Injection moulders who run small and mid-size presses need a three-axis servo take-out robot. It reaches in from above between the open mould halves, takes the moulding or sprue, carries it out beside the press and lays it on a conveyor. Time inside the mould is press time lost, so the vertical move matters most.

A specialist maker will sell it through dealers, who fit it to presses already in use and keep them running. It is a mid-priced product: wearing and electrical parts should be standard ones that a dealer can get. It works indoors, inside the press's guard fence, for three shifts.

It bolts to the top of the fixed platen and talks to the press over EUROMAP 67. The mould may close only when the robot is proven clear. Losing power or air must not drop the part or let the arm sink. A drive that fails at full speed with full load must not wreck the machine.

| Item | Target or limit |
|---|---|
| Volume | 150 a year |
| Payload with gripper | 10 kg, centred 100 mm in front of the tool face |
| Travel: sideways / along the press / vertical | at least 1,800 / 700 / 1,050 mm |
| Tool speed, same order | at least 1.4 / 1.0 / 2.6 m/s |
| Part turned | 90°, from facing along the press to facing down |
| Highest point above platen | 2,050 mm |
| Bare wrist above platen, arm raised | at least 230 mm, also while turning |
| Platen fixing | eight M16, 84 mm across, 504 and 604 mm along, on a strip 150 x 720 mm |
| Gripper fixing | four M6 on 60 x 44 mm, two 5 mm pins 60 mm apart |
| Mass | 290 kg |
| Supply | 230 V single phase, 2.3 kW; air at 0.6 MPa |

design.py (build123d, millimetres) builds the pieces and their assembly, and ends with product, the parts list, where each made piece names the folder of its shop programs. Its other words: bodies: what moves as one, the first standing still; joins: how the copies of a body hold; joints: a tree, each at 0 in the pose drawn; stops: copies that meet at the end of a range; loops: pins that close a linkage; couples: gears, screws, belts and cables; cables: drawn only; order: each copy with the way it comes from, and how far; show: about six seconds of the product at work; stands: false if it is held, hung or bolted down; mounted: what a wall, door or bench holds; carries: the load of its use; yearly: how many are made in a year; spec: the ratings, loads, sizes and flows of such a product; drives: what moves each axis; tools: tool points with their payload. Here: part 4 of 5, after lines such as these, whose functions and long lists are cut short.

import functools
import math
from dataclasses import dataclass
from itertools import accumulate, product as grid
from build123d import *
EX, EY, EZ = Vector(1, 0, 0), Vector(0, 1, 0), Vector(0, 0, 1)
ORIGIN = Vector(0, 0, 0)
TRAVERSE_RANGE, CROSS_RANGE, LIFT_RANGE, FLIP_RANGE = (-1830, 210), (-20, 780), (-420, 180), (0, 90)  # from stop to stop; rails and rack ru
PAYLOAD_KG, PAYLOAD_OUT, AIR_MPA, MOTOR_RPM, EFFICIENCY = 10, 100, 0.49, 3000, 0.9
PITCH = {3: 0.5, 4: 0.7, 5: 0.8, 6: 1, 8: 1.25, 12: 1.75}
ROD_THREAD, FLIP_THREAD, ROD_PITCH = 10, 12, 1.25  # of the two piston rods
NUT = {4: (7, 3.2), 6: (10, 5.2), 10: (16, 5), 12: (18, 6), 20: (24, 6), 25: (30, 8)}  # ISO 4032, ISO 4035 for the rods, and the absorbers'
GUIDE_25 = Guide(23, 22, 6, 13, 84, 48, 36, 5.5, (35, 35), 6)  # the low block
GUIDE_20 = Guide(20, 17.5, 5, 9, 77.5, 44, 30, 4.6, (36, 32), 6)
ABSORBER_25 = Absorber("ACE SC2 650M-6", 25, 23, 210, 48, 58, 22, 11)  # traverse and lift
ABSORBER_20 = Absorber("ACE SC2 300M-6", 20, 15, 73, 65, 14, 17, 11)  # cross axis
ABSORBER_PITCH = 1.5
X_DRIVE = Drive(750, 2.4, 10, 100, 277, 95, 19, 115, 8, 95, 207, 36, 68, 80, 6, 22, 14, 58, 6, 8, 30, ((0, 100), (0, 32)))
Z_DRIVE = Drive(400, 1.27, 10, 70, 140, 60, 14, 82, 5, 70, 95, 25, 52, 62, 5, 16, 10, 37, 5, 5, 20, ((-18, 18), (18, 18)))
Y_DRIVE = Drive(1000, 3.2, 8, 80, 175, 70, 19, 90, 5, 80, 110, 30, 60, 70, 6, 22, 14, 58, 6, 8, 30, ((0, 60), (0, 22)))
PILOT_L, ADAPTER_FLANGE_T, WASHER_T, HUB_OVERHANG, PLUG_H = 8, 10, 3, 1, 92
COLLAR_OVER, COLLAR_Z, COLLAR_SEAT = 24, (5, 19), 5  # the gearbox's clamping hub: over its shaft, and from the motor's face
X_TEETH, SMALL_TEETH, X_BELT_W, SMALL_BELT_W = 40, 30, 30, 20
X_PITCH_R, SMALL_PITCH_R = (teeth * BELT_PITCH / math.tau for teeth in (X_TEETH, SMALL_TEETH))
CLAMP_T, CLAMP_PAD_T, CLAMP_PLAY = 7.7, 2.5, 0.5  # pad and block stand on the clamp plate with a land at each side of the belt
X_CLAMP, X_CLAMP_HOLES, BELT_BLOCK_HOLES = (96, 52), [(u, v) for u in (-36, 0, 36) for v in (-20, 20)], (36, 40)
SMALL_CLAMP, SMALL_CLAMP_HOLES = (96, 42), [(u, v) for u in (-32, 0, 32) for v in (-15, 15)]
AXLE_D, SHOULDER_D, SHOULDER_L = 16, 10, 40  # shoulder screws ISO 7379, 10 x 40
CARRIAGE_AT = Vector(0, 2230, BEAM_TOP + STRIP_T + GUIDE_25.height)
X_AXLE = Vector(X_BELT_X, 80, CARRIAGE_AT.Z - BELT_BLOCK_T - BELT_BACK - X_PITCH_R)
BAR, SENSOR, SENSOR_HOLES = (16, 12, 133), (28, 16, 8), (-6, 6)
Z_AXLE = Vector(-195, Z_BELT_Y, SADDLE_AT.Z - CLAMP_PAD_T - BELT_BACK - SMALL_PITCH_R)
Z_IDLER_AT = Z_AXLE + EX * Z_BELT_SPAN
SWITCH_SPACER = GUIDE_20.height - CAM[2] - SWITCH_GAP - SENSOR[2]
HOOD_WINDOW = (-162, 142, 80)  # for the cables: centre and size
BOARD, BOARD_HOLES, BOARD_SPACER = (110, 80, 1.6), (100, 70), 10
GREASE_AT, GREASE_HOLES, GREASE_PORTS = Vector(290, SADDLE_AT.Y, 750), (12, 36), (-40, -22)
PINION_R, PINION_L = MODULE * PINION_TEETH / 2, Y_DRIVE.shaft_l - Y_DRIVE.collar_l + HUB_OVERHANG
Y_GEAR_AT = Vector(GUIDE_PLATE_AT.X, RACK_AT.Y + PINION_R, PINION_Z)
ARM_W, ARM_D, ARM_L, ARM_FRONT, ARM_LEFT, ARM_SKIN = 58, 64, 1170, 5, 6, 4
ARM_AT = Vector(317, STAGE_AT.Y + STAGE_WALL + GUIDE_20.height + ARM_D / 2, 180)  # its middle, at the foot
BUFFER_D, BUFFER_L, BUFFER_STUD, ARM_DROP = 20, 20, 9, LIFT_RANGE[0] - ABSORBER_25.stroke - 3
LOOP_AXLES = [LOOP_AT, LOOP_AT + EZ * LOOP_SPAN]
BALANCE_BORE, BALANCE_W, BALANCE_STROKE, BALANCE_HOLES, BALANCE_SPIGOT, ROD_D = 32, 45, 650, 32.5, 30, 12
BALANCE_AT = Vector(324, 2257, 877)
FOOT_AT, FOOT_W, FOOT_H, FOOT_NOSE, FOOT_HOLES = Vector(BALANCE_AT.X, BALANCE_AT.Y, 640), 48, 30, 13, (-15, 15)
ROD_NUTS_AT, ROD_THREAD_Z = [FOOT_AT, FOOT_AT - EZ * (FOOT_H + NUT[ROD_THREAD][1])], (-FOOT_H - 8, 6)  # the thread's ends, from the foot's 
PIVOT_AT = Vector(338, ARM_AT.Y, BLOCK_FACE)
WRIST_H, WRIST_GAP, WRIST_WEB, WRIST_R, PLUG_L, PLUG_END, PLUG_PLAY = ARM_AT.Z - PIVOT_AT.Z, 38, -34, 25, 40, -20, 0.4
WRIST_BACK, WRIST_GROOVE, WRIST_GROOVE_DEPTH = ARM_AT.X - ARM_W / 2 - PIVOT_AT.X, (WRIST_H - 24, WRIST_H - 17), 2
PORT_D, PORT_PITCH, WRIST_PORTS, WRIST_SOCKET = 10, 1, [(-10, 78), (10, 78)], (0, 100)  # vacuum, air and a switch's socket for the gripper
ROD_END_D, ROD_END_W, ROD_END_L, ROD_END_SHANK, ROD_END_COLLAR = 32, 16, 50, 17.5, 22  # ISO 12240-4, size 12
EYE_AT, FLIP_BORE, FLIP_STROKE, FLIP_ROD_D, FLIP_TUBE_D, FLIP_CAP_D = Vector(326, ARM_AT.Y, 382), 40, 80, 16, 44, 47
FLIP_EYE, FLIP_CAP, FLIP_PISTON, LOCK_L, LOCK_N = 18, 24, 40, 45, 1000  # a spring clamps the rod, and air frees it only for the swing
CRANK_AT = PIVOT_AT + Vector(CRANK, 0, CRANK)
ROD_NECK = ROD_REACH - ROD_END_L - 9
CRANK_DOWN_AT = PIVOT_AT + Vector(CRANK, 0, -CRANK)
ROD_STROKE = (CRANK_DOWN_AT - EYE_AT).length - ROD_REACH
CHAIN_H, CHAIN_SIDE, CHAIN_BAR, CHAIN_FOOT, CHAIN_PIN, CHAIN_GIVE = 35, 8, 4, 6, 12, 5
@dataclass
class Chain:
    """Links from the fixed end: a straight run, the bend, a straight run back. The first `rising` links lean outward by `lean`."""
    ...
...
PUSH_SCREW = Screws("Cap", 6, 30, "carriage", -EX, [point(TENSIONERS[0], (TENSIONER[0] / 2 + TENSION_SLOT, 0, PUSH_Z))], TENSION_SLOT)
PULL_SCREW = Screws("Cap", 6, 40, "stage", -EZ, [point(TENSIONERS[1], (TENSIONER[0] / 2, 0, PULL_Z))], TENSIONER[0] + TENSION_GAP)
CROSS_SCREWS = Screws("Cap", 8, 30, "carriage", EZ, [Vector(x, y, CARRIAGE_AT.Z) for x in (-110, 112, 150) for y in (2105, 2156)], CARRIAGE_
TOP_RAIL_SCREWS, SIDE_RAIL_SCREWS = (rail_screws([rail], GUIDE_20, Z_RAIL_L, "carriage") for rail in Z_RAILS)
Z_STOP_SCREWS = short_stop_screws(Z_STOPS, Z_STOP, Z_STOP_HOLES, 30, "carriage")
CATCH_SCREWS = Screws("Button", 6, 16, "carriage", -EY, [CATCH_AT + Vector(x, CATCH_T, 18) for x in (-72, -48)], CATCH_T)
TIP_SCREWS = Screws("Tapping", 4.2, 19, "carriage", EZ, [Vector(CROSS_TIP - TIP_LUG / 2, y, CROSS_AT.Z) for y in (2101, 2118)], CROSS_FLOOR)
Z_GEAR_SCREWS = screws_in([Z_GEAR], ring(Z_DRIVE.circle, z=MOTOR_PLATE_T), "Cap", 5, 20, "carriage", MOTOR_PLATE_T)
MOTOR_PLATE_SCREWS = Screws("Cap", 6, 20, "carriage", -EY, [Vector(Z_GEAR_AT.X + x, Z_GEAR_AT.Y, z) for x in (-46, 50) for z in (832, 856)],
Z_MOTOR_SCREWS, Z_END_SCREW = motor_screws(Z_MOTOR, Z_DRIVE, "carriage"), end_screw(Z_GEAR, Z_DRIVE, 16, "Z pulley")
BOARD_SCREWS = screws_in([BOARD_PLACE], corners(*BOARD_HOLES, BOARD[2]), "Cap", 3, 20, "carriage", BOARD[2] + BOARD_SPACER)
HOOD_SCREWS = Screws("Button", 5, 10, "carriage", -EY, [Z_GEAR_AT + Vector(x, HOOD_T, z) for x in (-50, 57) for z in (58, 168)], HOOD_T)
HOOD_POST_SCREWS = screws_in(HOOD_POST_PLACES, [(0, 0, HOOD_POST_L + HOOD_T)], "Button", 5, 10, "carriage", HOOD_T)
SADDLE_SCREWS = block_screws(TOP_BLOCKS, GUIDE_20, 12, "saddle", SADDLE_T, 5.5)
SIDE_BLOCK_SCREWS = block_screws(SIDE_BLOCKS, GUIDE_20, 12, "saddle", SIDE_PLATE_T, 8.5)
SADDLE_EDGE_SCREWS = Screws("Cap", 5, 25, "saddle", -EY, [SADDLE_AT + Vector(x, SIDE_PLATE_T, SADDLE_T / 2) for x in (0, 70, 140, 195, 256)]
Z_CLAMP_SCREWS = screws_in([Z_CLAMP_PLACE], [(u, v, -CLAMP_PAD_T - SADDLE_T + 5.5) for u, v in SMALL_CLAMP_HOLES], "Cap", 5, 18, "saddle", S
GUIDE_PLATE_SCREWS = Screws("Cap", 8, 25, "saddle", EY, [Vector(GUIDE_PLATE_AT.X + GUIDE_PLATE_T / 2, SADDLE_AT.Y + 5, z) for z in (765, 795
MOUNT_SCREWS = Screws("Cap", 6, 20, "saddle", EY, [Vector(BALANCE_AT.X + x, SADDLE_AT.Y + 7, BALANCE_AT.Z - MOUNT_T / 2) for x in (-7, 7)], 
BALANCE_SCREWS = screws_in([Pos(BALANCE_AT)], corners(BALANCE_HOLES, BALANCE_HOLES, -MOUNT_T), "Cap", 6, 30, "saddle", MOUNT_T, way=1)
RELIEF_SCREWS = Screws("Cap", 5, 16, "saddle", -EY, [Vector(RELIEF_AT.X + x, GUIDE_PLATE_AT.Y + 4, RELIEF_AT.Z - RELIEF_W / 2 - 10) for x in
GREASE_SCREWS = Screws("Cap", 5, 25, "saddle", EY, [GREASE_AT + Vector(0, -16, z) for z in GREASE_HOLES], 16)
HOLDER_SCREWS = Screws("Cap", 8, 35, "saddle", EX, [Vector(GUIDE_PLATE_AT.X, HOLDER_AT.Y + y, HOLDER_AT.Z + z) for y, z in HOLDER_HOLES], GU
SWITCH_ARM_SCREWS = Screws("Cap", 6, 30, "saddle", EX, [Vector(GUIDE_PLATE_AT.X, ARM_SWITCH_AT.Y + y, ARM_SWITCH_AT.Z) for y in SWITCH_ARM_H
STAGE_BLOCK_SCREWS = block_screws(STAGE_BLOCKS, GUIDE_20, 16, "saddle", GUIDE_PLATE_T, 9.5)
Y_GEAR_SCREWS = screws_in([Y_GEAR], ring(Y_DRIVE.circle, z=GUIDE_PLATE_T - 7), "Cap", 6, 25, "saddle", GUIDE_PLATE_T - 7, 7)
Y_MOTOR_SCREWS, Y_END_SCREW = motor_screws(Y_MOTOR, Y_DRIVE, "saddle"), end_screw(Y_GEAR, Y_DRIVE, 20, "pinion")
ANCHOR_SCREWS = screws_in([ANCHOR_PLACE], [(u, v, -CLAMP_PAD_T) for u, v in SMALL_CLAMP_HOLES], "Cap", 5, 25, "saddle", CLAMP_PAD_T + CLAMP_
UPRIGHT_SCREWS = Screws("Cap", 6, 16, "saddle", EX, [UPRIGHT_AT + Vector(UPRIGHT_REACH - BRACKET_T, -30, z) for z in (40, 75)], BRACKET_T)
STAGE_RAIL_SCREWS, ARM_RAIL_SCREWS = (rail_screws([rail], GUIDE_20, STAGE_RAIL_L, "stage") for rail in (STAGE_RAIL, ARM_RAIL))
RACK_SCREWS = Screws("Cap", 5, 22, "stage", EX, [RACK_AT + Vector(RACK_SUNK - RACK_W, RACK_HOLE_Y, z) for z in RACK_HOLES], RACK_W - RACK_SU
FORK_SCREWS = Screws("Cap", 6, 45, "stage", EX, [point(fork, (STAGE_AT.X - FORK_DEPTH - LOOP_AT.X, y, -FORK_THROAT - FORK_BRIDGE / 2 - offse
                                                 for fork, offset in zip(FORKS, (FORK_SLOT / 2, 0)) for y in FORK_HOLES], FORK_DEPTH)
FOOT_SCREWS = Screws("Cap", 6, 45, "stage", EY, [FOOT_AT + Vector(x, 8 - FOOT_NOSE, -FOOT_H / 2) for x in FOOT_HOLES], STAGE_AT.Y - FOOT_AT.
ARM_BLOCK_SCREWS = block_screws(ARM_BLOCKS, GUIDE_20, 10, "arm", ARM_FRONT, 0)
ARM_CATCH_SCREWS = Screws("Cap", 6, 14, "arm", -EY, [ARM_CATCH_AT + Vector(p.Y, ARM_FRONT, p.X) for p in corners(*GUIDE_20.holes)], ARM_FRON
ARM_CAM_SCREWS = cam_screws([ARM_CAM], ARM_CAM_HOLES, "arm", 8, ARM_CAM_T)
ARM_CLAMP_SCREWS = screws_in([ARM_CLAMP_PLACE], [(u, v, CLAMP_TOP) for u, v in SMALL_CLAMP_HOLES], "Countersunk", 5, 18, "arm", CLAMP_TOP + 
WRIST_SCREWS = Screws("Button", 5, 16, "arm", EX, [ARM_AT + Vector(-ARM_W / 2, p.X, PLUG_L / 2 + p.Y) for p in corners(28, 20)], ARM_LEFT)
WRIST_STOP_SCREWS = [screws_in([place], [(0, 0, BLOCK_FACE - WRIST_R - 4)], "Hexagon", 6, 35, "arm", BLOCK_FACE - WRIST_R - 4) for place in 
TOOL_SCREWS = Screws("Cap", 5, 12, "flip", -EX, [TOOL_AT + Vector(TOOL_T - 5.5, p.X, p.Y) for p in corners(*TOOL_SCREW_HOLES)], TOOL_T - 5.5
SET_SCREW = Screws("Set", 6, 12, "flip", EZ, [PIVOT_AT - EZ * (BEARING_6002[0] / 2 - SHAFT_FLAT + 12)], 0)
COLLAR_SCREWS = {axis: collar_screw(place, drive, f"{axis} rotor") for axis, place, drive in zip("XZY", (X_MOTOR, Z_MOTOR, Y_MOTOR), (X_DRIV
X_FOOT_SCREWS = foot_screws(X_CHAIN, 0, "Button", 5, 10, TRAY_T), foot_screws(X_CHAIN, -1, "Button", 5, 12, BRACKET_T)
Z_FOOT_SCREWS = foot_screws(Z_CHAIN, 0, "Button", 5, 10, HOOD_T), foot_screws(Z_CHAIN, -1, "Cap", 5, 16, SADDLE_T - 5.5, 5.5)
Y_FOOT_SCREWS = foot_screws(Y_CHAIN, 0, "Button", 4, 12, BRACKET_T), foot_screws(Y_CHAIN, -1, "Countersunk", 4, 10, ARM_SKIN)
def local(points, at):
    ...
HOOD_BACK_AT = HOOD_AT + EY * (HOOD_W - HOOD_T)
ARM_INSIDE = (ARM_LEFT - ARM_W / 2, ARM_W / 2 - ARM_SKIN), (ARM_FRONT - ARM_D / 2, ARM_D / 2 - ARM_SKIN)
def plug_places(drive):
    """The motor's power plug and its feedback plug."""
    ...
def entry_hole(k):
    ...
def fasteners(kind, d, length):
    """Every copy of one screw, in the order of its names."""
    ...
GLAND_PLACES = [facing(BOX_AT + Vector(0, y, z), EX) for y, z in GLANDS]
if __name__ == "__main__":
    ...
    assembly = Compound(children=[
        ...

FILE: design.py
        *fasteners("Cap", 3, 10),  # Cap screw M3x10
        *fasteners("Cap", 3, 20),  # Cap screw M3x20
        *fasteners("Cap", 4, 5),  # Cap screw M4x5
        *fasteners("Cap", 4, 8),  # Cap screw M4x8
        *fasteners("Cap", 4, 16),  # Cap screw M4x16
        *fasteners("Cap", 4, 20),  # Cap screw M4x20
        *fasteners("Cap", 5, 10),  # Cap screw M5x10
        *fasteners("Cap", 5, 12),  # Cap screw M5x12
        *fasteners("Cap", 5, 16),  # Cap screw M5x16
        *fasteners("Cap", 5, 18),  # Cap screw M5x18
        *fasteners("Cap", 5, 20),  # Cap screw M5x20
        *fasteners("Cap", 5, 22),  # Cap screw M5x22
        *fasteners("Cap", 5, 25),  # Cap screw M5x25
        *fasteners("Cap", 6, 14),  # Cap screw M6x14
        *fasteners("Cap", 6, 16),  # Cap screw M6x16
        *fasteners("Cap", 6, 20),  # Cap screw M6x20
        *fasteners("Cap", 6, 25),  # Cap screw M6x25
        *fasteners("Cap", 6, 30),  # Cap screw M6x30
        *fasteners("Cap", 6, 40),  # Cap screw M6x40
        *fasteners("Cap", 6, 45),  # Cap screw M6x45
        *fasteners("Cap", 6, 80),  # Cap screw M6x80
        *fasteners("Cap", 8, 16),  # Cap screw M8x16
        *fasteners("Cap", 8, 20),  # Cap screw M8x20
        *fasteners("Cap", 8, 25),  # Cap screw M8x25
        *fasteners("Cap", 8, 30),  # Cap screw M8x30
        *fasteners("Cap", 8, 35),  # Cap screw M8x35
        *fasteners("Cap", 8, 40),  # Cap screw M8x40
        *fasteners("Cap", 8, 55),  # Cap screw M8x55
        *fasteners("Cap", 12, 30),  # Cap screw M12x30
        *fasteners("Countersunk", 4, 8),  # Countersunk screw M4x8
        *fasteners("Countersunk", 4, 10),  # Countersunk screw M4x10
        *fasteners("Countersunk", 4, 16),  # Countersunk screw M4x16
        *fasteners("Countersunk", 5, 12),  # Countersunk screw M5x12
        *fasteners("Countersunk", 5, 18),  # Countersunk screw M5x18
        *fasteners("Hexagon", 6, 35),  # Hexagon screw M6x35
        *fasteners("Set", 6, 12),  # Set screw M6x12
        *fasteners("Tapping", 4.2, 16),  # Tapping screw ST4.2x16
        *fasteners("Tapping", 4.2, 19),  # Tapping screw ST4.2x19
    ])


# ======== Product
def of(piece, *numbers):
    return [f"{piece}-{k}" for k in numbers]


def one(*pieces):
    return [f"{piece}-1" for piece in pieces]


def made(material, finish, *names):
    return {name: {"folder": name.lower().replace(" ", "_"), "material": material, "finish": finish} for name in names}


def bought(name, material, finish, **more):
    return {"bought": name, "material": material, "finish": finish, **more}


def thread(points, axis, d, length, male=False, pitch=None):
    return [{"male": male, "d": d, "pitch": pitch or PITCH[d], "from": Vector(p), "to": Vector(p) + axis * length} for p in points]


def drive_pieces(axis, drive, motor_grams, gear_grams, extra=""):
    motor = f"AC servo motor 230 V {drive.watts} W, {drive.torque} Nm, {MOTOR_RPM} rpm, absolute encoder{extra}"
    gear = f"planetary gearbox {drive.ratio}:1, size {drive.gear_d}, keyed shaft, clamping hub"
    return {f"{axis} motor": bought(motor, "aluminium", "#2a2d36 paint", grams=0.75 * motor_grams, threads=thread(ring(drive.motor_circle), -EZ, drive.motor_screw, 14)),
            f"{axis} rotor": bought(motor, "steel", "steel", grams=0.25 * motor_grams),
            f"{axis} gearbox": bought(gear, "aluminium", "#5b7fc7 paint", grams=0.5 * gear_grams, threads=thread(ring(drive.circle), -EZ, drive.screw, 16)),
            f"{axis} gear adapter": bought(gear, "aluminium", "aluminium", grams=0.12 * gear_grams),
            f"{axis} gear output": bought(gear, "steel", "steel", grams=0.26 * gear_grams, threads=thread([EZ * drive.shaft_l], -EZ, drive.end_screw, 19)),
            f"{axis} gear input": bought(gear, "steel", "steel", grams=0.12 * gear_grams, threads=thread([collar_screw_at(drive) + EY * (COLLAR_SEAT + 0.5)], EY, 4, 13))}


def chain_pieces(chain, d):
    name = f"energy chain, pitch {chain.pitch}, {chain.width} x {CHAIN_H}"
    return {f"{chain.name} chain link": bought(f"{name}: link", "PA6-GF30", CHAIN_GREY),
            f"{chain.name} chain end": bought(f"{name}: end bracket with brass inserts", "PA6-GF30", CHAIN_GREY, threads=thread(chain.foot_holes, EZ, d, CHAIN_FOOT + CHAIN_BAR))}


def guide_piece(guide, is_block=False):
    threads = {"threads": thread(corners(*guide.holes, guide.height), -EZ, guide.screw, guide.thread_depth)} if is_block else {}
    return bought(f"profile rail guide size {25 if guide is GUIDE_25 else 20} with sealed ball blocks", "steel", "steel", **threads)


GREY, RED, DARK_RED, CHAIN_GREY, ANODISED = "#d3d6dd paint", "#d81a36 paint", "#9c1d26 paint", "#3a3e46 plastic", "aluminium"
STANDARD = {"Cap": "ISO4762 M", "Button": "ISO7380 M", "Countersunk": "ISO10642 M", "Hexagon": "ISO4017 M", "Set": "ISO4026 M", "Tapping": "TAPPING "}
BALANCE = f"air cylinder ISO 15552, bore {BALANCE_BORE}, stroke {BALANCE_STROKE}, with an extended rod and thread"
FLIP_CYLINDER = f"air cylinder, bore {FLIP_BORE}, stroke {FLIP_STROKE}, with rear eye, adjustable end cushions 2.3 J, spring-applied rod lock {LOCK_N} N, throttles and two 24 V reed switches"
BUTTON = "emergency stop button, 22 mm, two break contacts, 24 V"

pieces = {
    **made("mild steel S235", GREY, "Base plate", "Pedestal side", "Near web", "Far web", "Top plate", "Beam pad", "Beam", "Beam head", "End plate", "Rail strip"),
    **made("steel DC01", "#aeb2bf paint", "Box wall", "Box roof", "Box lid"),
    **made("mild steel S235", "#aeb2bf paint", "Box panel"),
    **made("steel DC01", GREY, "Chain tray"),
    **made("structural steel S355", GREY, "Valve shelf", "Chain driver"),
    **made("steel DC01", RED, "Hood side", "Hood back", "Hood band", "Hood face"),
    **made("mild steel S235", RED, "Hood post"),
    **made("structural steel S355", RED, "Chain upright"),
    **made("mild steel S235", "zinc steel", "Switch cam", "Zone cam", "Arm cam", "Tip catch"),
    **made("free-cutting steel 11SMnPb30", "zinc steel", "Axle spacer", "Idler spacer", "Axle sleeve", "Idler sleeve"),
    **made("steel C45", "blackened steel", "Idler axle", "Pinion", "Rack"),
    **made("stainless steel 303", "stainless steel", "Pivot shaft", "Cylinder pin"),
    **made("aluminium 6061-T6", ANODISED, "Drive flange", "X idler", "Idler", "Idler frame", "Stop block", "Z stop block", "Absorber holder", "Striker", "Carriage plate", "Belt block", "Clamp pad",
           "Sensor bar", "Switch arm", "Motor plate", "Tension block", "Pulley fork", "Buffer block", "Arm catch", "Lid post", "Wrist fork", "Flip block", "Tool plate"),
    **made("aluminium 6061-T6", RED, "Saddle", "Side plate", "Guide plate", "Cylinder mount"),
    **made("aluminium 6061-T6", DARK_RED, "Rod foot"),
    **made("aluminium 6063-T6", "#e2e6ee paint", "Cross arm"),
    **made("aluminium 6063-T6", DARK_RED, "Stage", "Lower arm"),
    **made("PA12", RED, "Beam cap", "Tip cap"),
    **made("FR4", "green plastic", "IO board"),
    **made("aluminium 6061-T6", ANODISED, "Far stop block", "Lift striker"),
    **drive_pieces("X", X_DRIVE, 5200, 4200), **drive_pieces("Z", Z_DRIVE, 1700, 1900), **drive_pieces("Y", Y_DRIVE, 4000, 3200, ", 24 V spring brake 4.5 Nm"),
    **chain_pieces(X_CHAIN, 5), **chain_pieces(Z_CHAIN, 5), **chain_pieces(Y_CHAIN, 4),
    **{s.piece: {"bought": f"{STANDARD[s.kind]}{s.d}x{s.length}"} for s in ALL_SCREWS},
    **{f"{side} ring {size}": {"bought": f"BEARING {size}"} for side in ("Inner", "Outer") for size in (6001, 6002, 6004)},
    "X rail": guide_piece(GUIDE_25), "Block 25": guide_piece(GUIDE_25, True), "Block 20": guide_piece(GUIDE_20, True),
    **{name: guide_piece(GUIDE_20) for name in ("Z rail", "Stage rail", "Arm rail")},
    **{name: bought(f"toothed belt HTD 8M x {width}, steel cord", "TPU", "#eeeeea plastic") for name, width in (("X belt", X_BELT_W), ("Z belt", SMALL_BELT_W), ("Doubling belt", SMALL_BELT_W))},
    **{name: bought(f"toothed pulley HTD {teeth}-8M-{width} with {flanges}, bored and keyed", "aluminium", ANODISED)
       for name, teeth, width, flanges in (("X pulley", X_TEETH, X_BELT_W, "one flange"), ("Z pulley", SMALL_TEETH, SMALL_BELT_W, "two flanges"))},
    "X belt clamp": bought("belt clamp plate HTD 8M x 30, tapped", "aluminium", ANODISED, threads=thread([(u, v, CLAMP_TOP) for u, v in X_CLAMP_HOLES], -EZ, 5, CLAMP_T)),
    "Z belt clamp": bought("belt clamp plate HTD 8M x 20, tapped", "aluminium", ANODISED, threads=thread([(u, v, CLAMP_TOP) for u, v in SMALL_CLAMP_HOLES], -EZ, 5, CLAMP_T)),
    "Y belt clamp": bought("belt clamp plate HTD 8M x 20, countersunk", "aluminium", ANODISED),

    "Dowel": bought("locating pin DIN 6321, round head 10 g6 with a tapered nose, shank 6 n6", "steel", "steel"), "Diamond pin": bought("locating pin DIN 6321, diamond head 10 g6 with a tapered nose, shank 6 n6", "steel", "steel"),
    "Datum pin": {"bought": "ISO2338 6x20"}, "Tool pin": {"bought": "ISO2338 4x12"}, "Crank pin": {"bought": "ISO2338 12x36"},
    "Shaft clip": {"bought": "DIN6799 12"}, "Pin clip": {"bought": "DIN6799 8"}, "Rod nut": {"bought": "ISO4035 M10x1.25"}, "Flip rod nut": {"bought": "ISO4035 M12x1.25"},
    "Lock nut": {"bought": "ISO4032 M6"}, "Nut M4": {"bought": "ISO4032 M4"},
    "Shaft washer 30": bought("shaft end washer 9 x 30 x 3", "steel", "zinc steel"), "Shaft washer 20": bought("shaft end washer 5.5 x 20 x 3", "steel", "zinc steel"),
    "Shoulder screw": bought("shoulder screw ISO 7379 10 x 40", "steel", "blackened steel", threads=thread([EZ * -SHOULDER_L], -EZ, 8, 13, True)),
    "Board spacer": bought("spacer sleeve 3.2 x 6 x 10", "brass", "brass"), "Switch spacer": bought(f"spacer sleeve 3.2 x 6 x {SWITCH_SPACER}", "brass", "brass"),
    "Buffer": bought("polyurethane buffer 20 x 20 with M6 stud", "TPU", "#1e1e1e plastic", threads=thread([ORIGIN], -EZ, 6, BUFFER_STUD, True)),
    **{f"Shock absorber M{a.d}": bought(f"hydraulic piston-tube shock absorber M{a.d} x {ABSORBER_PITCH}, stroke {a.stroke}, {a.joules} J a stroke, {a.model}", "steel", "blackened steel", grams=grams,
                                        threads=thread([EZ * -a.sunk], EZ, a.d, a.sunk + a.proud, True, ABSORBER_PITCH)) for a, grams in ((ABSORBER_25, 340), (ABSORBER_20, 160))},
    **{f"Absorber nut M{a.d}": bought(f"slim lock nut M{a.d} x {ABSORBER_PITCH}", "steel", "blackened steel", threads=thread([ORIGIN], EZ, a.d, NUT[a.d][1], pitch=ABSORBER_PITCH)) for a in (ABSORBER_25, ABSORBER_20)},
    "Proximity switch": bought("inductive proximity switch 24 V PNP, flat, range 4, normally closed", "PBT-GF30", "#d9a520 plastic", grams=20),
    "Lift switch": bought("inductive proximity switch 24 V PNP, flat, range 4, normally open", "PBT-GF30", "#d9a520 plastic", grams=20),
    "Safety switch": bought("inductive safety switch 24 V, flat, range 4, two channels that are on only while it sees metal", "PBT-GF30", "#e3c21c plastic", grams=20),
    "Balance regulator": bought("precision regulator for counterbalance cylinders, passes and relieves 700 l/min", "aluminium", ANODISED, grams=350),
    "Grease block": bought("grease block with two nipples and tube fittings", "brass", "brass", grams=200),
    "Balance cylinder": bought(BALANCE, "aluminium", ANODISED, grams=1500, threads=thread(corners(BALANCE_HOLES, BALANCE_HOLES), EZ, 6, 16)),
    "Balance rod": bought(BALANCE, "steel", "chrome", grams=800, threads=thread([FOOT_AT - BALANCE_AT + EZ * ROD_THREAD_Z[1]], -EZ, ROD_THREAD, ROD_THREAD_Z[1] - ROD_THREAD_Z[0], True, ROD_PITCH)),
    "Flip cylinder": bought(FLIP_CYLINDER, "aluminium", ANODISED, grams=850),
    "Flip rod": bought(FLIP_CYLINDER, "steel", "chrome", grams=400, threads=thread([EZ * ROD_NECK], EZ, FLIP_THREAD, 24, True, ROD_PITCH)),
    "Rod end": bought("rod end ISO 12240-4, M12 x 1.25", "steel", "zinc steel", grams=110, threads=thread([EZ * -ROD_END_L], EZ, FLIP_THREAD, 22, pitch=ROD_PITCH)),
    "Air fitting": bought("push-in elbow M10 x 1 for 6 mm tube", "brass", "nickel", threads=thread([ORIGIN], -EZ, PORT_D, 6, True, PORT_PITCH)),
    "Gripper socket": bought("M8 sensor socket, three poles, 24 V, with an M10 x 1 shank", "brass", "nickel", threads=thread([ORIGIN], -EZ, PORT_D, WRIST_WEB - WRIST_BACK, True, PORT_PITCH)),
    "Valve bank": bought("valve bank 24 V 4 W: 5/3 closed-centre valve for the flip, 3/2 spring-return valve for its lock, two 3/2 double-solenoid valves for vacuum and gripper", "aluminium", ANODISED, grams=900),
    "Vacuum ejector": bought("vacuum ejector with 24 V vacuum switch", "aluminium", ANODISED, grams=250),
    "Air regulator": bought("air service unit, 10 bar: lockable shut-off and dump valve, filter, soft-start valve, regulator with gauge, 24 V pressure switch", "aluminium", ANODISED, grams=700),
    "Base connector": bought("heavy-duty connector 230 V 16 A for mains, EUROMAP 67, the teach pendant and air", "aluminium", "#8a8d92 paint", grams=600),
    "Line filter": bought("line filter 230 V 16 A with fuse", "steel", "zinc steel", grams=500),
    "Contactor": bought("contactor 230 V 16 A, coil 24 V 3 W", "PA6", "#8a8d92 plastic", grams=450),
    "Safety relay": bought("two-channel safety relay 24 V 3 W, with instant contacts and contacts delayed by 0.5 s", "PA6", "#e3c21c plastic", grams=350),
    "Press interface": bought("EUROMAP 67 relay module 24 V 6 W, with force-guided relays for mould area free", "PA6", "#8a8d92 plastic", grams=450),
    "Isolator": bought("main switch 230 V 20 A, two poles, with a lockable knob, for front mounting", "PA6", "red plastic", grams=170),
    "Power supply": bought("power supply 230 V to 24 V 5 A", "aluminium", ANODISED, grams=600),
    "Controller": bought("motion controller 24 V 15 W", "PC", "#8a8d92 plastic", grams=500),
    "Servo drive": bought("servo drive 230 V, 6 A, 18 A peak, 24 V control supply, with safe torque off, dynamic brake and brake output", "PC", "#2a2d36 plastic", grams=1600),
    "Braking resistor": bought("braking resistor 50 ohm, aluminium case", "aluminium", ANODISED, grams=300),
    "Cable gland": bought("cable gland M20 x 1.5", "PA6", "#1e1e1e plastic", threads=thread([ORIGIN], -EZ, GLAND_D, 8, True, GLAND_PITCH)),
    "Hood grommet": bought("U-section grommet strip", "rubber EPDM", "black rubber"),
    "Cable entry": bought("cable entry plate IP 65 with a sealing grommet and cord grip for each of 12 cables", "PA6", "#1e1e1e plastic"),
    "Air filter": bought("louvred filter IP 54 for a 92 mm fan", "ABS", "#8a8d92 plastic", grams=70),
    "Earth lug": bought("crimp ring lug M4 for the earth wire", "copper", "tin"),
    "Fan": bought("axial fan 92 x 25, 24 V 2 W", "PBT-GF30", "#1e1e1e plastic", grams=100),
    "Stop button": bought(BUTTON, "PA6", "red plastic", threads=thread([ORIGIN], -EZ, BUTTON_D, 12, True, 1.5)),
    "Button nut": bought("ring nut M22 x 1.5", "PA6", "#1e1e1e plastic", threads=thread([ORIGIN], EZ, BUTTON_D, 6, False, 1.5)),
}
pieces["Wrist fork"]["threads"] = [t for screws in WRIST_STOP_SCREWS for t in thread(local(screws.entries, PIVOT_AT), screws.axis, 6, 16)]


def bearing(size, *numbers):
    return of(f"Inner ring {size}", *numbers) + of(f"Outer ring {size}", *numbers)


def gear_case(axis):
    return one(f"{axis} gearbox", f"{axis} gear adapter", f"{axis} motor")


def link_body(chain, k):
    """The body before the first link and after the last one is that of the chain's end."""
    return chain.bodies[0] if k < 0 else chain.bodies[1] if k == len(chain.turns()) else f"{chain.name} link {k + 1}"


bodies = {
    "frame": one("Base plate"),
    "carriage": one("Carriage plate", "Belt block", "X belt clamp", "Sensor bar", "Chain driver", "Cross arm", "Tip cap", "Tip catch", "Motor plate", "Z belt", "IO board", "Striker", "Shoulder screw", "Idler sleeve",
                    "Hood side", "Hood back", "Hood band", "Hood face", "Hood grommet", "Z chain end", "Tension block", "Proximity switch", "Safety switch") + gear_case("Z")
    + of("Block 25", 1, 2, 3, 4) + of("Board spacer", 1, 2, 3, 4) + of("Hood post", 1, 2, 3) + of("Switch cam", 3, 4) + ["X chain end-2", "Dowel-2", "Diamond pin-2"]
    + [name for piece in ("Z rail", "Inner ring 6001", "Idler spacer", "Z stop block", "Shock absorber M20", "Absorber nut M20") for name in of(piece, 1, 2)],
    "saddle": one("Saddle", "Side plate", "Guide plate", "Z belt clamp", "Y belt clamp", "Cylinder mount", "Balance cylinder", "Balance regulator", "Grease block", "Absorber holder", "Switch arm", "Chain upright", "Y chain end")
    + gear_case("Y") + of("Block 20", 1, 2, 3, 4, 5, 6) + of("Shock absorber M25", 3, 4) + of("Absorber nut M25", 3, 4) + ["Proximity switch-2", "Safety switch-2", "Striker-2", "Z chain end-2"]
    + [name for piece in ("Clamp pad", "Lift switch", "Switch spacer", "Datum pin") for name in of(piece, 1, 2)],
    "stage": one("Stage", "Rack", "Stage rail", "Arm rail", "Rod foot", "Balance rod", "Doubling belt", "Buffer block", "Buffer") + of("Rod nut", 1, 2) + of("Pulley fork", 1, 2) + of("Lift striker", 1, 2)
    + of("Shoulder screw", 2, 3) + of("Idler sleeve", 2, 3) + of("Inner ring 6001", 3, 4, 5, 6) + of("Idler spacer", 3, 4, 5, 6) + ["Tension block-2"],
    "arm": one("Lower arm", "Arm catch", "Arm cam", "Wrist fork", "Cylinder pin", "Pin clip", "Gripper socket") + of("Block 20", 7, 8) + of("Outer ring 6002", 1, 2) + of("Lock nut", 1, 2)
    + of("Air fitting", 1, 2, 3, 4) + ["Clamp pad-3", "Y belt clamp-2", "Y chain end-2"],
    "flip": one("Flip block", "Tool plate", "Pivot shaft", "Shaft clip", "Crank pin") + of("Inner ring 6002", 1, 2) + of("Tool pin", 1, 2),
    "barrel": one("Flip cylinder"), "rod": one("Flip rod", "Rod end", "Flip rod nut"),
    "X pulley": one("X pulley", "X gear output", "Shaft washer 30"), "Z pulley": one("Z pulley", "Z gear output", "Shaft washer 20"), "pinion": one("Pinion", "Y gear output") + ["Shaft washer 30-2"],
    **{f"{axis} rotor": one(f"{axis} rotor", f"{axis} gear input") for axis in "XZY"},
    "X idler": one("X idler") + of("Outer ring 6004", 1, 2),
    **{name: of("Idler", k) + of("Outer ring 6001", 2 * k - 1, 2 * k) for k, name in enumerate(("Z idler", "bottom pulley", "top pulley"), 1)},
    **{link_body(chain, k): of(f"{chain.name} chain link", k + 1) for chain in CHAINS for k in range(len(chain.turns()))},
}
for screws in ALL_SCREWS:
    bodies[screws.body] += screws.names

joins = [
    *([a, b, "weld"] for side in of("Pedestal side", 1, 2) for a, b in grid([side], one("Base plate", "Top plate", "Near web", "Far web"))),  # MIG fillets
    *(["Beam-1", other, "weld"] for other in one("Beam head", "End plate") + of("Beam pad", 1, 2) + of("Rail strip", 1, 2)),
    ["Box wall-1", "Box panel-1", "weld"], ["Box roof-1", "Box wall-1", "weld"], ["Box roof-1", "Box panel-1", "weld"],  # TIG stitches
    ["Hood band-1", "Hood back-1", "weld"], ["Hood face-1", "Hood back-1", "weld"], ["Hood face-1", "Hood band-1", "weld"], *([post, "Hood side-1", "weld"] for post in of("Hood post", 1, 2, 3)),
    *([f"{pin}-{k}", plate, "press"] for pin in ("Dowel", "Diamond pin") for k, plate in enumerate(one("Top plate", "Carriage plate"), 1)),
    *([name, "Guide plate-1", "press"] for name in of("Datum pin", 1, 2)), *([name, "Flip block-1", "press"] for name in of("Tool pin", 1, 2)),
    *([f"Axle spacer-{k}", f"Inner ring 6004-{k}", "press"] for k in (1, 2)), *([f"Idler spacer-{k}", f"Inner ring 6001-{k}", "press"] for k in range(1, 7)),
    *([name, "X idler-1", "press"] for name in of("Outer ring 6004", 1, 2)), *([name, "Wrist fork-1", "press"] for name in of("Outer ring 6002", 1, 2)),
    *([f"Outer ring 6001-{k}", f"Idler-{(k + 1) // 2}", "press"] for k in range(1, 7)), ["Crank pin-1", "Flip block-1", "press"],
    *([f"{axis} rotor-1", f"{axis} gear input-1", "clamp"] for axis in "XZY"),
]


def joint(name, kind, on, moves, at, axis, span_=None, **more):
    return {"name": name, "type": kind, "on": on, "moves": moves, "at": at, "axis": axis, **({"range": span_} if span_ else {}), **more}


def wheel(name, on, at, axis):
    return joint(name, "hinge", on, name, at, axis)


def chain_pin(chain, k):
    return f"{chain.name} pin {k + 1}"


joints = [
    joint("traverse", "slide", "frame", "carriage", CARRIAGE_AT, EY, TRAVERSE_RANGE),
    joint("cross", "slide", "carriage", "saddle", TOP_BLOCKS[0].position, EX, CROSS_RANGE),
    joint("lift", "slide", "saddle", "stage", STAGE_BLOCKS[0].position, EZ, LIFT_RANGE),
    joint("telescope", "slide", "stage", "arm", ARM_BLOCKS[0].position, EZ, (ARM_DROP, LIFT_RANGE[1])),
    joint("flip", "hinge", "arm", "flip", PIVOT_AT, EY, FLIP_RANGE),
    joint("barrel", "hinge", "arm", "barrel", EYE_AT, EY, (-3, 3)),
    joint("rod", "slide", "barrel", "rod", EYE_AT, heading(BARREL, EZ), (0, math.ceil(ROD_STROKE))),
    wheel("X pulley", "frame", X_AXLE, -EX), wheel("X rotor", "frame", X_MOTOR.position, -EX), wheel("X idler", "frame", X_IDLER.position, -EX),
    wheel("Z pulley", "carriage", Z_AXLE, EY), wheel("Z rotor", "carriage", Z_MOTOR.position, EY), wheel("Z idler", "carriage", Z_IDLER_AT, EY),
    wheel("pinion", "saddle", Y_GEAR_AT, -EX), wheel("Y rotor", "saddle", Y_MOTOR.position, -EX),
    wheel("bottom pulley", "stage", LOOP_AXLES[0], -EY), wheel("top pulley", "stage", LOOP_AXLES[1], -EY),
    *(joint(chain_pin(chain, k), "hinge", link_body(chain, k - 1), link_body(chain, k), chain.places[k + 1].position, -chain.frame.y_dir,
            (-CHAIN_GIVE - angle, 180 / chain.bend_links + 1 - angle), limp=True) for chain in CHAINS for k, angle in enumerate(chain.turns())),
]
loops = [{"between": ["rod", "flip"], "at": CRANK_AT, "axis": EY},
         *({"between": [link_body(chain, len(chain.turns()) - 1), chain.bodies[1]], "at": chain.places[-1].position, "axis": chain.frame.y_dir} for chain in CHAINS)]
# The belts and the pinion run open: the whole robot works inside the press's guard fence.
couples = [
    {"follows": "X pulley", "drive": "traverse", "ratio": math.degrees(1 / X_PITCH_R), "between": one("X pulley", "X belt clamp"), "belt": "X belt-1"},
    {"follows": "X idler", "drive": "X pulley", "between": one("X idler", "X pulley"), "belt": "X belt-1"},
    {"follows": "Z pulley", "drive": "cross", "ratio": math.degrees(1 / SMALL_PITCH_R), "between": one("Z pulley", "Z belt clamp"), "belt": "Z belt-1"},
    {"follows": "Z idler", "drive": "Z pulley", "between": one("Idler", "Z pulley"), "belt": "Z belt-1"},
    {"follows": "pinion", "drive": "lift", "ratio": math.degrees(1 / PINION_R), "between": one("Pinion", "Rack")},
    {"follows": "telescope", "drive": "lift", "ratio": 1, "between": of("Y belt clamp", 2, 1), "belt": "Doubling belt-1"},
    {"follows": "top pulley", "drive": "bottom pulley", "between": of("Idler", 3, 2), "belt": "Doubling belt-1"},
    *({"follows": f"{axis} rotor", "drive": output, "ratio": drive.ratio, "between": one(f"{axis} gear input", f"{axis} gear output"), "unit": True}
      for axis, output, drive in (("X", "X pulley", X_DRIVE), ("Z", "Z pulley", Z_DRIVE), ("Y", "pinion", Y_DRIVE))),
]
stops = [{"joint": name, "at": end, "between": [striker, absorber]}
         for name, ends, strikers, absorbers in (("traverse", TRAVERSE_RANGE, of("Striker", 1, 1), of("Shock absorber M25", 1, 2)), ("cross", CROSS_RANGE, of("Striker", 2, 2), of("Shock absorber M20", 1, 2)),
                                                 ("lift", LIFT_RANGE, of("Lift striker", 1, 2), of("Shock absorber M25", 3, 4)))
         for end, striker, absorber in zip(ends, strikers, absorbers)]
stops += [{"joint": "telescope", "at": ARM_DROP, "between": one("Arm catch", "Buffer")}]
stops += [{"joint": "flip", "at": end, "between": ["Tool plate-1", screws.names[0]]} for end, screws in zip(FLIP_RANGE, WRIST_STOP_SCREWS)]


def servo(name, axis, drive, radius, **more):
    """Force and speed on the slide, from the motor's torque, the ratio and the wheel's radius; the peak is three times the rating."""
    rated = round(drive.torque * drive.ratio * EFFICIENCY * 1000 / radius)
    return {"joint": name, "by": one(f"{axis} motor", f"{axis} rotor"), "rated": rated, "peak": 3 * rated, "speed": round(MOTOR_RPM / 60 / drive.ratio * math.tau * radius), **more}


def flip_torque(crank_at):
    """The cylinder's pull on the crank. It is greater with the tool face upright, where the payload asks most, than with it facing down."""
    lever = (crank_at - PIVOT_AT).cross((EYE_AT - crank_at).normalized()).length
    return round(AIR_MPA * EFFICIENCY * math.pi / 4 * (FLIP_BORE ** 2 - FLIP_ROD_D ** 2) * lever / 1000, 1)


# The air only swings the wrist, with the lift at rest or slow. At either end the rod lock holds it: 45 N m upright, against 39 N m from the payload at the lift's limit of 1.5 g at the tool
drives = [servo("traverse", "X", X_DRIVE, X_PITCH_R), servo("cross", "Z", Z_DRIVE, SMALL_PITCH_R), servo("lift", "Y", Y_DRIVE, PINION_R, brake=True),
          {"joint": "flip", "by": one("Flip cylinder", "Flip rod"), "rated": flip_torque(CRANK_DOWN_AT), "peak": flip_torque(CRANK_AT), "speed": 180, "brake": True}]


# ---- Order of assembly
def put(names, way=None, travel=60):
    return {"put": names if isinstance(names, list) else [names if names[0] == "@" or names[-1].isdigit() and "-" in names else f"{names}-1"], **({"from": way, "travel": travel} if way else {})}


def drive_in(*sets):
    return [put(s.names, -s.axis, s.length + s.sunk + 2) for s in sets]


def group(name, *steps):
    return {"group": name, "steps": list(steps)}


def laid(name):
    """A belt is threaded round its wheels; a grommet strip is pushed along its edge"""
    return {"put": [name], "in_place": "threaded"}


def geared_motor(axis, place, screws, *approach):
    """The motor is screwed to its gearbox, and the hub clamped through the adapter's hole; then both go onto their seat."""
    back, collar = -heading(place, EZ), COLLAR_SCREWS[axis]
    return [group(f"{axis} geared motor", put(one(f"{axis} gearbox", f"{axis} gear adapter", f"{axis} gear output", f"{axis} gear input")), put(one(f"{axis} motor", f"{axis} rotor"), back, 40),
                  *drive_in(screws), put(collar.names, -collar.axis, 60)), {"put": [f"@{axis} geared motor"], "path": [back * 60, *approach]}]


def idler_group(name, wheel_name, size, k, kind, place):
    axis = heading(place, EZ)
    return group(name, put(f"{wheel_name}-{k}"), put(bearing(size, 2 * k - 1), -axis, 20), put(of(f"{kind} spacer", 2 * k - 1), -axis, 25), put(f"{kind} sleeve-{k}", axis, 40),
                 put(bearing(size, 2 * k), axis, 20), put(of(f"{kind} spacer", 2 * k), axis, 25))


def absorbers_in(absorber, places, *numbers):
    return [put(f"{piece} M{absorber.d}-{k}", heading(place, EZ), travel) for k, place in zip(numbers, places) for piece, travel in (("Shock absorber", absorber.sunk + 2), ("Absorber nut", absorber.reach + 2))]


def links(chain):
    """A chain comes linked, and is snapped onto its end brackets; here it is linked in place"""
    return [{"put": of(f"{chain.name} chain link", *range(start, len(chain.turns()) + 1, 2)), "in_place": "opened"} for start in (1, 2)]


order = [
    put("Base plate"), put("Pedestal side-1", EZ), put(one("Near web", "Far web"), EX, 130), put("Pedestal side-2", EX), put("Top plate", EZ), put(one("Dowel", "Diamond pin"), EZ, 30),
    put("Base connector", -EZ), *drive_in(INLET_SCREWS),
    group("beam", put("Beam"), put("Beam head", -EY), put("End plate", EY), put(of("Beam pad", 1, 2), -EZ), put(of("Rail strip", 1, 2), EZ)), put("@beam", EZ), *drive_in(BEAM_BOLTS),
    put(of("X rail", 1, 2), EZ), *drive_in(X_RAIL_SCREWS), put(of("Block 25", 1, 2, 3, 4), EY, 560),
    put(one("Stop block", "Far stop block"), EZ), *drive_in(X_STOP_SCREWS, FAR_STOP_SCREWS), *absorbers_in(ABSORBER_25, X_ABSORBERS, 1, 2),
    put(of("Switch cam", 1, 2) + one("Zone cam"), -EX), *drive_in(X_CAM_SCREWS, ZONE_CAM_SCREWS),
    group("X drive", put("Drive flange"), *geared_motor("X", X_GEAR, X_MOTOR_SCREWS), *drive_in(X_GEAR_SCREWS, BOSS_SCREW), put("X pulley", EX), put("Shaft washer 30-1", EX, 25), *drive_in(X_END_SCREW)),
    put("@X drive", -EX, 120), *drive_in(FLANGE_SCREWS),
    put("Idler frame", EY), *drive_in(FRAME_SCREWS), idler_group("X idler", "X idler", 6004, 1, "Axle", X_IDLER), put("@X idler", EZ, 90), put("Idler axle", EX, 90), *drive_in(TENSION_SCREWS),
    laid("X belt-1"), {"put": one("X belt clamp"), "path": [EZ * -4, EX * 46, EZ * 40]}, put("Belt block", EZ), *drive_in(X_CLAMP_SCREWS),
    group("carriage", put("Carriage plate"), put(["Dowel-2", "Diamond pin-2"], EZ, 30), put("Striker-1", -EZ), *drive_in(X_STRIKER_SCREWS), put("Sensor bar", -EY), *drive_in(BAR_SCREWS),
          put(one("Proximity switch", "Safety switch"), EX), *drive_in(X_SENSOR_SCREWS)),
    put("@carriage", EZ, 120), *drive_in(CARRIAGE_SCREWS, BELT_BLOCK_SCREWS),

    group("box", put("Box panel"), put("Box wall", -EX), put("Box roof", -EX), put("Fan", EY, 30), put("Air filter-1", -EY), *drive_in(FAN_SCREWS), put(of("Nut M4", 1, 2, 3, 4), EY, 10),
          put("Cable entry", -EY), *drive_in(ENTRY_SCREWS), put(of("Nut M4", 5, 6, 7, 8), EY, 10), put(of("Lid post", *range(1, len(POSTS) + 1)), -EX, BOX_D + 5), *drive_in(POST_SCREWS),
          put([name for piece, places in UNIT_PLACES.items() for name in of(piece, *range(1, len(places) + 1))], -EX, BOX_D + 5), *drive_in(UNIT_SCREWS),
          put(of("Earth lug", 1, 2), -EX, BOX_D + 5), put(EARTH_SCREWS.names, -EX, BOX_D + 5), put(of("Cable gland", 1, 2, 3, 4), EX, 12), put("Air regulator", EX), *drive_in(REGULATOR_SCREWS)),
    put("@box", -EX, 100), *drive_in(HANGER_SCREWS),
    group("tray", put("Chain tray"), put("X chain end-1", EZ), *drive_in(X_FOOT_SCREWS[0]), put("Valve shelf", -EX), *drive_in(SHELF_SCREWS),
          put(one("Valve bank", "Vacuum ejector"), EZ), *drive_in(VALVE_SCREWS, EJECTOR_SCREWS)),
    put("@tray", -EX, 100), *drive_in(TRAY_SCREWS),
    group("cross arm", put("Cross arm"), put("Z rail-1", EZ), put("Z rail-2", EY), *drive_in(TOP_RAIL_SCREWS, SIDE_RAIL_SCREWS), put(of("Block 20", 1, 2, 3, 4), EX, 1100),
          put(of("Z stop block", 1, 2) + of("Switch cam", 3, 4) + one("Tension block", "Tip catch"), EY), *drive_in(Z_STOP_SCREWS, Z_CAM_SCREWS, Z_TENSIONER_SCREWS, CATCH_SCREWS),
          *absorbers_in(ABSORBER_20, Z_ABSORBERS, 1, 2), put("Tip cap", EX, 25), *drive_in(TIP_SCREWS)),
    put("@cross arm", EZ), *drive_in(CROSS_SCREWS),
    group("driver", put("Chain driver"), put("X chain end-2", -EZ), *drive_in(X_FOOT_SCREWS[1])), put("@driver", -EX, 30), *drive_in(DRIVER_SCREWS),
    group("Z drive", put("Motor plate"), *geared_motor("Z", Z_GEAR, Z_MOTOR_SCREWS), *drive_in(Z_GEAR_SCREWS), put("Z pulley", -EY), put("Shaft washer 20", -EY, 20), *drive_in(Z_END_SCREW),
          put(of("Board spacer", 1, 2, 3, 4), -EY), put("IO board", -EY), *drive_in(BOARD_SCREWS)),
    put("@Z drive", EY), *drive_in(MOTOR_PLATE_SCREWS),
    idler_group("Z idler", "Idler", 6001, 1, "Idler", IDLERS[0]), put("@Z idler", EZ), put("Shoulder screw-1", EY), laid("Z belt-1"), put("Z belt clamp", EY), put("Clamp pad-1", EZ), *drive_in(PUSH_SCREW),
    group("saddle", put("Saddle"), put("Z chain end-2", EZ), *drive_in(Z_FOOT_SCREWS[1])), put("@saddle", EZ), *drive_in(SADDLE_SCREWS, Z_CLAMP_SCREWS),
    group("side plate", put("Side plate"), put(one("Guide plate", "Cylinder mount"), EY), *drive_in(GUIDE_PLATE_SCREWS, MOUNT_SCREWS),
          put(["Striker-2", "Grease block-1"], -EY), *drive_in(Z_STRIKER_SCREWS, GREASE_SCREWS), put(of("Datum pin", 1, 2) + of("Lift switch", 1, 2), EX, 25), *drive_in(Y_SENSOR_SCREWS),
          put(of("Switch spacer", 1, 2), -EY), put("Proximity switch-2", -EY), *drive_in(Z_SENSOR_SCREWS)),
    put("@side plate", EY), *drive_in(SIDE_BLOCK_SCREWS, SADDLE_EDGE_SCREWS), *geared_motor("Y", Y_GEAR, Y_MOTOR_SCREWS, EY * 150), *drive_in(Y_GEAR_SCREWS),
    group("wrist", put("Wrist fork"), put(bearing(6002, 1), -EY, 20), put(bearing(6002, 2), EY, 20), put(of("Air fitting", 1, 3), EX, 10), put(of("Air fitting", 2, 4) + one("Gripper socket"), -EX, 20),
          *(step for k, screws in enumerate(WRIST_STOP_SCREWS, 1) for step in (put(f"Lock nut-{k}", -screws.axis), *drive_in(screws))),
          group("flip", put("Flip block"), put("Rod end", heading(BARREL, -EZ)), put("Crank pin", -EY), put(of("Tool pin", 1, 2), EX, 15), put("Tool plate", EX), *drive_in(TOOL_SCREWS)),
          put("@flip", EX, 80), put("Pivot shaft", -EY, 70), put("Shaft clip", EZ, 20), *drive_in(SET_SCREW)),
    group("arm", put("Lower arm"), put("Arm catch", -EY), put(ARM_CATCH_SCREWS.names, EY, ARM_D + 12), put("Arm cam", EY), *drive_in(ARM_CAM_SCREWS), put("Y chain end-2", EZ, 80), *drive_in(Y_FOOT_SCREWS[1]),
          group("flip cylinder", put(one("Flip cylinder", "Flip rod")), put("Flip rod nut", heading(BARREL, EZ), 30)), put("@flip cylinder", -EZ, 240), put("Cylinder pin", -EY, 70), put("Pin clip", -EZ, 20),
          put("@wrist", heading(BARREL, EZ)), *drive_in(WRIST_SCREWS)),
    group("stage", put("Stage"), put(one("Stage rail", "Rack"), -EX), put("Arm rail", EY, 120), *drive_in(STAGE_RAIL_SCREWS, RACK_SCREWS, ARM_RAIL_SCREWS), put(of("Block 20", 5, 6, 7, 8), EZ, 760),
          put(of("Lift striker", 1, 2) + one("Rod foot"), -EY), put("Buffer block", EY, 120), *drive_in(LIFT_STRIKER_SCREWS, BUFFER_BLOCK_SCREWS, FOOT_SCREWS), put("Buffer", EZ, 12),
          *(step for k in (1, 2) for step in (idler_group(f"roller {k}", "Idler", 6001, k + 1, "Idler", IDLERS[k]),
                                              group(f"fork {k}", put(f"Pulley fork-{k}"), put(f"@roller {k}", -EX), put(f"Shoulder screw-{k + 1}", heading(IDLERS[k], EZ))), put(f"@fork {k}", -EX))),
          *drive_in(FORK_SCREWS), put("Tension block-2", -EX), *drive_in(LOOP_TENSIONER_SCREWS, PULL_SCREW), put("@arm", EY, 120), put(ARM_BLOCK_SCREWS.names, EY, ARM_D + 8)),
    put("@stage", EX, 220), *drive_in(STAGE_BLOCK_SCREWS),
    group("holder", put("Absorber holder"), *absorbers_in(ABSORBER_25, LIFT_ABSORBERS, 3, 4)), {"put": ["@holder"], "path": [EZ * 240, EY * -80]}, *drive_in(HOLDER_SCREWS),
    put("Clamp pad-3", EY), laid("Doubling belt-1"), put("Y belt clamp-2", EY), *drive_in(ARM_CLAMP_SCREWS), put("Y belt clamp-1", EY), put("Clamp pad-2", -EX, 20), *drive_in(ANCHOR_SCREWS),
    put("Rod nut-1", EZ, 20), put(one("Balance cylinder", "Balance rod"), EZ, 300), {"put": BALANCE_SCREWS.names, "path": [EZ * -40, EX * 160]}, put("Rod nut-2", -EZ, 20),
    put("Balance regulator", EX, 100), *drive_in(RELIEF_SCREWS),
    put("Pinion", EX), put("Shaft washer 30-2", EX, 20), *drive_in(Y_END_SCREW),
    group("arm switch", put("Switch arm"), put("Safety switch-2", -EY), *drive_in(ARM_SENSOR_SCREWS)), put("@arm switch", EY), *drive_in(SWITCH_ARM_SCREWS),
    group("upright", put("Chain upright"), put("Y chain end-1", EZ, 400), *drive_in(Y_FOOT_SCREWS[0])), put("@upright", -EX), *drive_in(UPRIGHT_SCREWS),
    group("hood", put("Hood back"), put("Hood band", -EY), put("Hood face", -EY), laid("Hood grommet-1"), put("Z chain end-1", EX), *drive_in(Z_FOOT_SCREWS[0])), put("@hood", EZ, 230), *drive_in(HOOD_SCREWS),
    *links(X_CHAIN), *links(Z_CHAIN), *links(Y_CHAIN),
    group("hood side", put("Hood side"), put(of("Hood post", 1, 2, 3), EY)), put("@hood side", -EY, 110), *drive_in(HOOD_POST_SCREWS),
    put("Beam cap", -EY, 25), *drive_in(*CAP_SCREWS),
    group("lid", put("Box lid"), put(one("Stop button", "Isolator") + ["Air filter-2"], -EX), put("Button nut", EX), *drive_in(OUTLET_SCREWS, LID_EARTH_SCREW, ISOLATOR_SCREWS),
          put("Earth lug-3", EX), put(of("Nut M4", *range(9, 18)), EX)),
    put("@lid", -EX, 70), *drive_in(LID_SCREWS),
]


# ---- One moulding cycle
def pose(x, z, y, flip):
    """Each chain's bend has rolled on by x, z and y links, so its slide has gone twice as far. The first pin and the last but one find their own angles."""
    move = {"traverse": -2 * X_CHAIN.pitch * x, "cross": 2 * Z_CHAIN.pitch * z, "lift": -Y_CHAIN.pitch * y, "flip": flip, "bottom pulley": -math.degrees(Y_CHAIN.pitch * y / SMALL_PITCH_R)}
    for chain, rolled in zip(CHAINS, (x, z, -y)):
        turns = list(zip(chain.turns(rolled), chain.turns()))
        move |= {chain_pin(chain, k): now - drawn for k, (now, drawn) in enumerate(turns) if 0 < k < len(turns) - 2}
    return move


OVER_MOULD, UP, INTO_MOULD, AT_PART, REACH, SET_DOWN = 16, -3, 9, 2, 7, 6
cycle = [
    *((0, 0, y, 0) for y in range(-1, UP - 1, -1)),  # up, clear of the platen
    *((x, min(x, REACH), UP, 0) for x in range(1, OVER_MOULD + 1)),  # in over the mould
    *((OVER_MOULD, REACH, y, 0) for y in range(UP + 1, INTO_MOULD + 1)),  # down between its halves
    *((OVER_MOULD, z, INTO_MOULD, 0) for z in [*range(REACH - 1, REACH - AT_PART - 1, -1), *range(REACH - AT_PART + 1, REACH + 1)]),  # take the part
    *((OVER_MOULD, REACH, y, 0) for y in range(INTO_MOULD - 1, UP - 1, -1)),  # up
    *((x, min(x, REACH), UP, FLIP_RANGE[1] * min(1, (OVER_MOULD - x) / SET_DOWN)) for x in range(OVER_MOULD - 1, -1, -1)),  # out, with the part turned flat
    *((0, 0, y, FLIP_RANGE[1]) for y in range(UP + 1, SET_DOWN + 1)),  # down to the conveyor
    *((0, 0, y, FLIP_RANGE[1] * y / SET_DOWN) for y in range(SET_DOWN - 1, -1, -1)),  # up, empty
]
show = [{"move": pose(*step), "seconds": 0.08, "steady": True} for step in cycle]

# ---- Cables and hoses
ORANGE, GREEN, BLACK, WIRE, EARTH, NYLON = "#e8642c rubber", "#3f9c4a rubber", "black rubber", "#6d7178 rubber", "#9fc437 rubber", "#eeeeea plastic"
BEND, HANGING = 4.5, 60  # bend radii, in diameters


def leg(body, *corners, bend=BEND):
    """Straights with rounded corners, on one body; it gives the points for a cable of any diameter."""
    corners = [Vector(p) for p in corners]
    ways, lengths = ([measure(b - a) for a, b in zip(corners, corners[1:])] for measure in (Vector.normalized, abs))
    room = [length * (0.9 if k in (0, len(lengths) - 1) else 0.49) for k, length in enumerate(lengths)]

    def points(d):
        out = [[body, corners[0], ways[0]]]
        for k, corner in enumerate(corners[1:-1]):
            half = math.radians(ways[k].get_angle(ways[k + 1])) / 2
            reach = min(bend * d * math.tan(half), room[k], room[k + 1])
            crown = [[body, corner + (ways[k + 1] - ways[k]).normalized() * reach * math.tan(half / 2), (ways[k] + ways[k + 1]).normalized()]] if half > 0.5 else []
            out += [[body, corner - ways[k] * reach, ways[k]], *crown, [body, corner + ways[k + 1] * reach, ways[k + 1]]]
        return out + [[body, corners[-1], ways[-1]]]
    return points


@dataclass
class Lane:
    """A cable's place in an energy chain: across it, and toward the inside of its bend."""
    chain: Chain
    across: float
    inward: float

    def __call__(self, d):
        return [[link_body(self.chain, k), point(place, (self.chain.pitch / 2, self.across, self.inward)), heading(place, EX)] for k, place in enumerate(self.chain.places[1:-1])]

    def before(self, distance):
        return point(self.chain.places[0], (-distance, self.across, self.inward))

    def after(self, distance):
        return point(self.chain.places[-1], (self.chain.pitch + distance, self.across, self.inward))


def cable(d, finish, *legs):
    return {"d": d, "finish": finish, "through": [p for points in legs for p in points(d)]}


def moved(p, x=None, y=None, z=None):
    return Vector(*(old if new is None else new for old, new in zip(p, (x, y, z))))


def plug(place, drive, k):
    return point(place, plug_places(drive)[k] + EX * PLUG_H)


def terminal(name, slot, copy=0):
    return point(UNIT_PLACES[name][copy], (11 * (slot - 4), 0, UNITS[name][2]))


WIRE_LANE_X, CABLE_LANE_X, WIRE_ROOM = -256, -322, 32
OVER_VALVES_Z = 850  # the leads on the carriage pass over the valve shelf and its hoses
X_SERVO, Z_SERVO, Y_SERVO = range(3)


def jumper(d, start, end):
    lane = min(start.X, end.X, WIRE_LANE_X + WIRE_ROOM) - WIRE_ROOM
    return cable(d, WIRE, leg("frame", start, moved(start, x=lane), moved(end, x=lane), end))


def entry(k, out=0):
    return point(ENTRY_PLACE, entry_hole(k) + EZ * out)


def out_of_box(start, k):
    """From a terminal, up in front of the drives, over them, and out through its hole in the entry plate."""
    inside = moved(entry(k), y=max(start.Y, ENTRY_AT.Y + 50))
    lane_x = min(CABLE_LANE_X, inside.X - 34)
    under_step = [moved(start, x=lane_x, y=inside.Y)] * (start.Y < inside.Y - 30)
    return [start, moved(start, x=lane_x), *under_step, moved(inside, x=lane_x), inside, entry(k, ENTRY[2] + 25)]


def from_box(start, k, lane):
    return leg("frame", *out_of_box(start, k), lane.before(25), lane.before(0)), lane


def x_motor_cable(k, d, finish, tray_x, side_y):
    top, tray = plug(X_MOTOR, X_DRIVE, k), Vector(tray_x, 215, TRAY_AT.Z + 12)
    run_z = X_AXLE.Z + 27 - 10 * k
    return cable(d, finish, leg("frame", *out_of_box(terminal("Servo drive", k, X_SERVO), 1 - k), moved(tray, y=1480), tray, (tray_x - 60, side_y, 600), (-300, side_y, 640 - 10 * k), (-360, side_y, run_z),
                                (top.X + 12, side_y, run_z), (top.X + 12, side_y - 4, top.Z + 46), top + EZ * 46, top))


def z_motor_cable(k, d, lane):
    top, rise = plug(Z_MOTOR, Z_DRIVE, k), 2505
    return cable(d, BLACK, *from_box(terminal("Servo drive", k, Z_SERVO), 2 + k, lane), leg("carriage", lane.after(0), moved(lane.after(0), y=rise), moved(top, y=rise, z=top.Z + 45), top + EZ * 45, top))


def window(u, v):
    return HOOD_BACK_AT + Vector(HOOD_WINDOW[0] + u, 0, HOOD_WINDOW[1] + v)


def up_to(lane, hole):
    """From the traverse chain straight up, outward under the Z motor and clear above the valves, then to the hood's window."""
    turn_at = lane.after(55 + lane.inward)
    crest = moved(turn_at, z=OVER_VALVES_Z + lane.across)
    return [lane.after(0), turn_at, crest, moved(crest, x=hole.X), moved(hole, y=2270)]


def through_hood(x_lane, z_lane, hole):
    return leg("carriage", *up_to(x_lane, hole), moved(hole, y=z_lane.before(0).Y - 12), z_lane.before(72), z_lane.before(0)), z_lane


def off_saddle(lane, *corners):
    return leg("saddle", lane.after(0), lane.after(48), *corners)


def y_motor_cable(k, d, x_lane, z_lane, hole):
    tip = plug(Y_MOTOR, Y_DRIVE, k)
    return cable(d, BLACK, *from_box(terminal("Servo drive", k, Y_SERVO), 4 + k, x_lane), *through_hood(x_lane, z_lane, hole),
                 off_saddle(z_lane, moved(z_lane.after(60), y=2265), moved(tip, y=2265, z=950), moved(tip, y=2265), tip))


def into_lift(z_lane, y_lane):
    return off_saddle(z_lane, moved(z_lane.after(48), y=2270), y_lane.before(50) - EX * 60, y_lane.before(50), y_lane.before(0)), y_lane


def to_barrel(lane, end):
    """Down the arm, past the cylinder's eye, and along its barrel."""
    past_eye = point(BARREL, (13, end.Y, -14))
    down = moved(past_eye, x=past_eye.X - 3, z=past_eye.Z + 45)
    return leg("arm", lane.after(0), moved(lane.after(0), z=540), down + EZ * 30, down), leg("barrel", down - EZ * 15, past_eye, point(BARREL, moved(end, z=8)), point(BARREL, end))


def to_fork(lane, *ending):
    """Down the arm behind the cylinder, and between the fork's cheeks."""
    behind = Vector(ARM_AT.X + ARM_INSIDE[0][0] + 5, ending[0].Y, EYE_AT.Z)
    return leg("arm", lane.after(0), moved(lane.after(0), z=540), behind + EZ * 60, behind - EZ * 60, moved(ending[0], z=245), *ending)


def port(k):
    return VALVES_AT + Vector(-33, 36 - 24 * (k // 2), 30 + 14 * (k % 2))


def from_shelf(start, lane, x, top):
    """Over the shelf's end and down behind the tray, then round into the traverse chain."""
    end = lane.before(0)
    return leg("frame", *start, (x, 985, 752), (x, 1110, top), (x, 1260, top - 70), (x, 1400, end.Z + 16), (x, 1545, end.Z + 16), moved(end, y=1545, z=end.Z + 8), end, bend=HANGING), lane


def off_valve(k):
    return [port(k), port(k) - EX * 35, moved(port(k) - EX * 35, y=900)]


def wrist_hose(k, start, hole, ending, *end):
    """From the shelf through all three chains."""
    x_lane, z_lane, y_lane = X_HOSES[k], Z_HOSES[k], Y_HOSES[k]
    legs = ending(y_lane, *end)
    return cable(6, BLACK, *from_shelf(start, x_lane, -242 - 7 * k, 806 - 5 * k), *through_hood(x_lane, z_lane, hole), *into_lift(z_lane, y_lane), *(legs if isinstance(legs, tuple) else [legs]))


def drooping(start, x, low, end):
    return [*start, (x, start[-1].Y, low + 45), (x - 20, 1040, low), (end.X, end.Y, low - 10), end]


def inlet(k):
    return INLET_AT + Vector(0, INLET_PORTS[k], -76)


def to_gland(k, end):
    gland = GLAND_PLACES[k].position
    return leg("frame", end, moved(end, x=WIRE_LANE_X), moved(gland, x=WIRE_LANE_X), gland)


def incomer(k, d, end, low):
    gland = GLAND_PLACES[k].position
    return cable(d, BLACK, to_gland(k, end), leg("frame", *drooping([gland + EX * 24, gland + EX * (87 - 12 * k)], -15, low, inlet(k)), bend=HANGING))


def board(x, y):
    return point(BOARD_PLACE, (x, y, BOARD[2] + 4))


def sensor_end(place, side):
    return point(place, (side * SENSOR[0] / 2, 0, SENSOR[2] / 2))


def sensor_side(place, side):
    return point(place, (0, side * SENSOR[1] / 2, SENSOR[2] / 2))


def from_board(x, lane):
    start = board(x, BOARD[1] / 2)
    return leg("carriage", start, start + EZ * 25, moved(lane.before(0), x=start.X), lane.before(0)), lane


def shelf_signal(start, k, *ending):
    return leg("frame", *out_of_box(start, k), moved(entry(k), y=1000, z=545), *ending)


def grease_tube(k, *corners):
    start = GREASE_AT + Vector(-26, -8, GREASE_PORTS[k])
    return cable(4, NYLON, leg("saddle", start, start - EX * 22, *corners, bend=HANGING))


X_CABLES, X_HOSES = [Lane(X_CHAIN, across, -6) for across in (24, 15.5, 6.5, -2.5, -10, -17, -23.5)], [Lane(X_CHAIN, across, 6) for across in (24, 16, 8, 0, -8, -20)]
Z_CABLES = [Lane(Z_CHAIN, across, inward) for across, inward in ((-13.5, -8), (-4.5, -8), (3, -8), (-15, 9), (-9, 9), (-3, 9), (3, 9))]
Z_HOSES = [Lane(Z_CHAIN, across, 1.5) for across in (-15, -7.5, 0, 7.5, 15)] + [Lane(Z_CHAIN, 12.5, -7.5)]
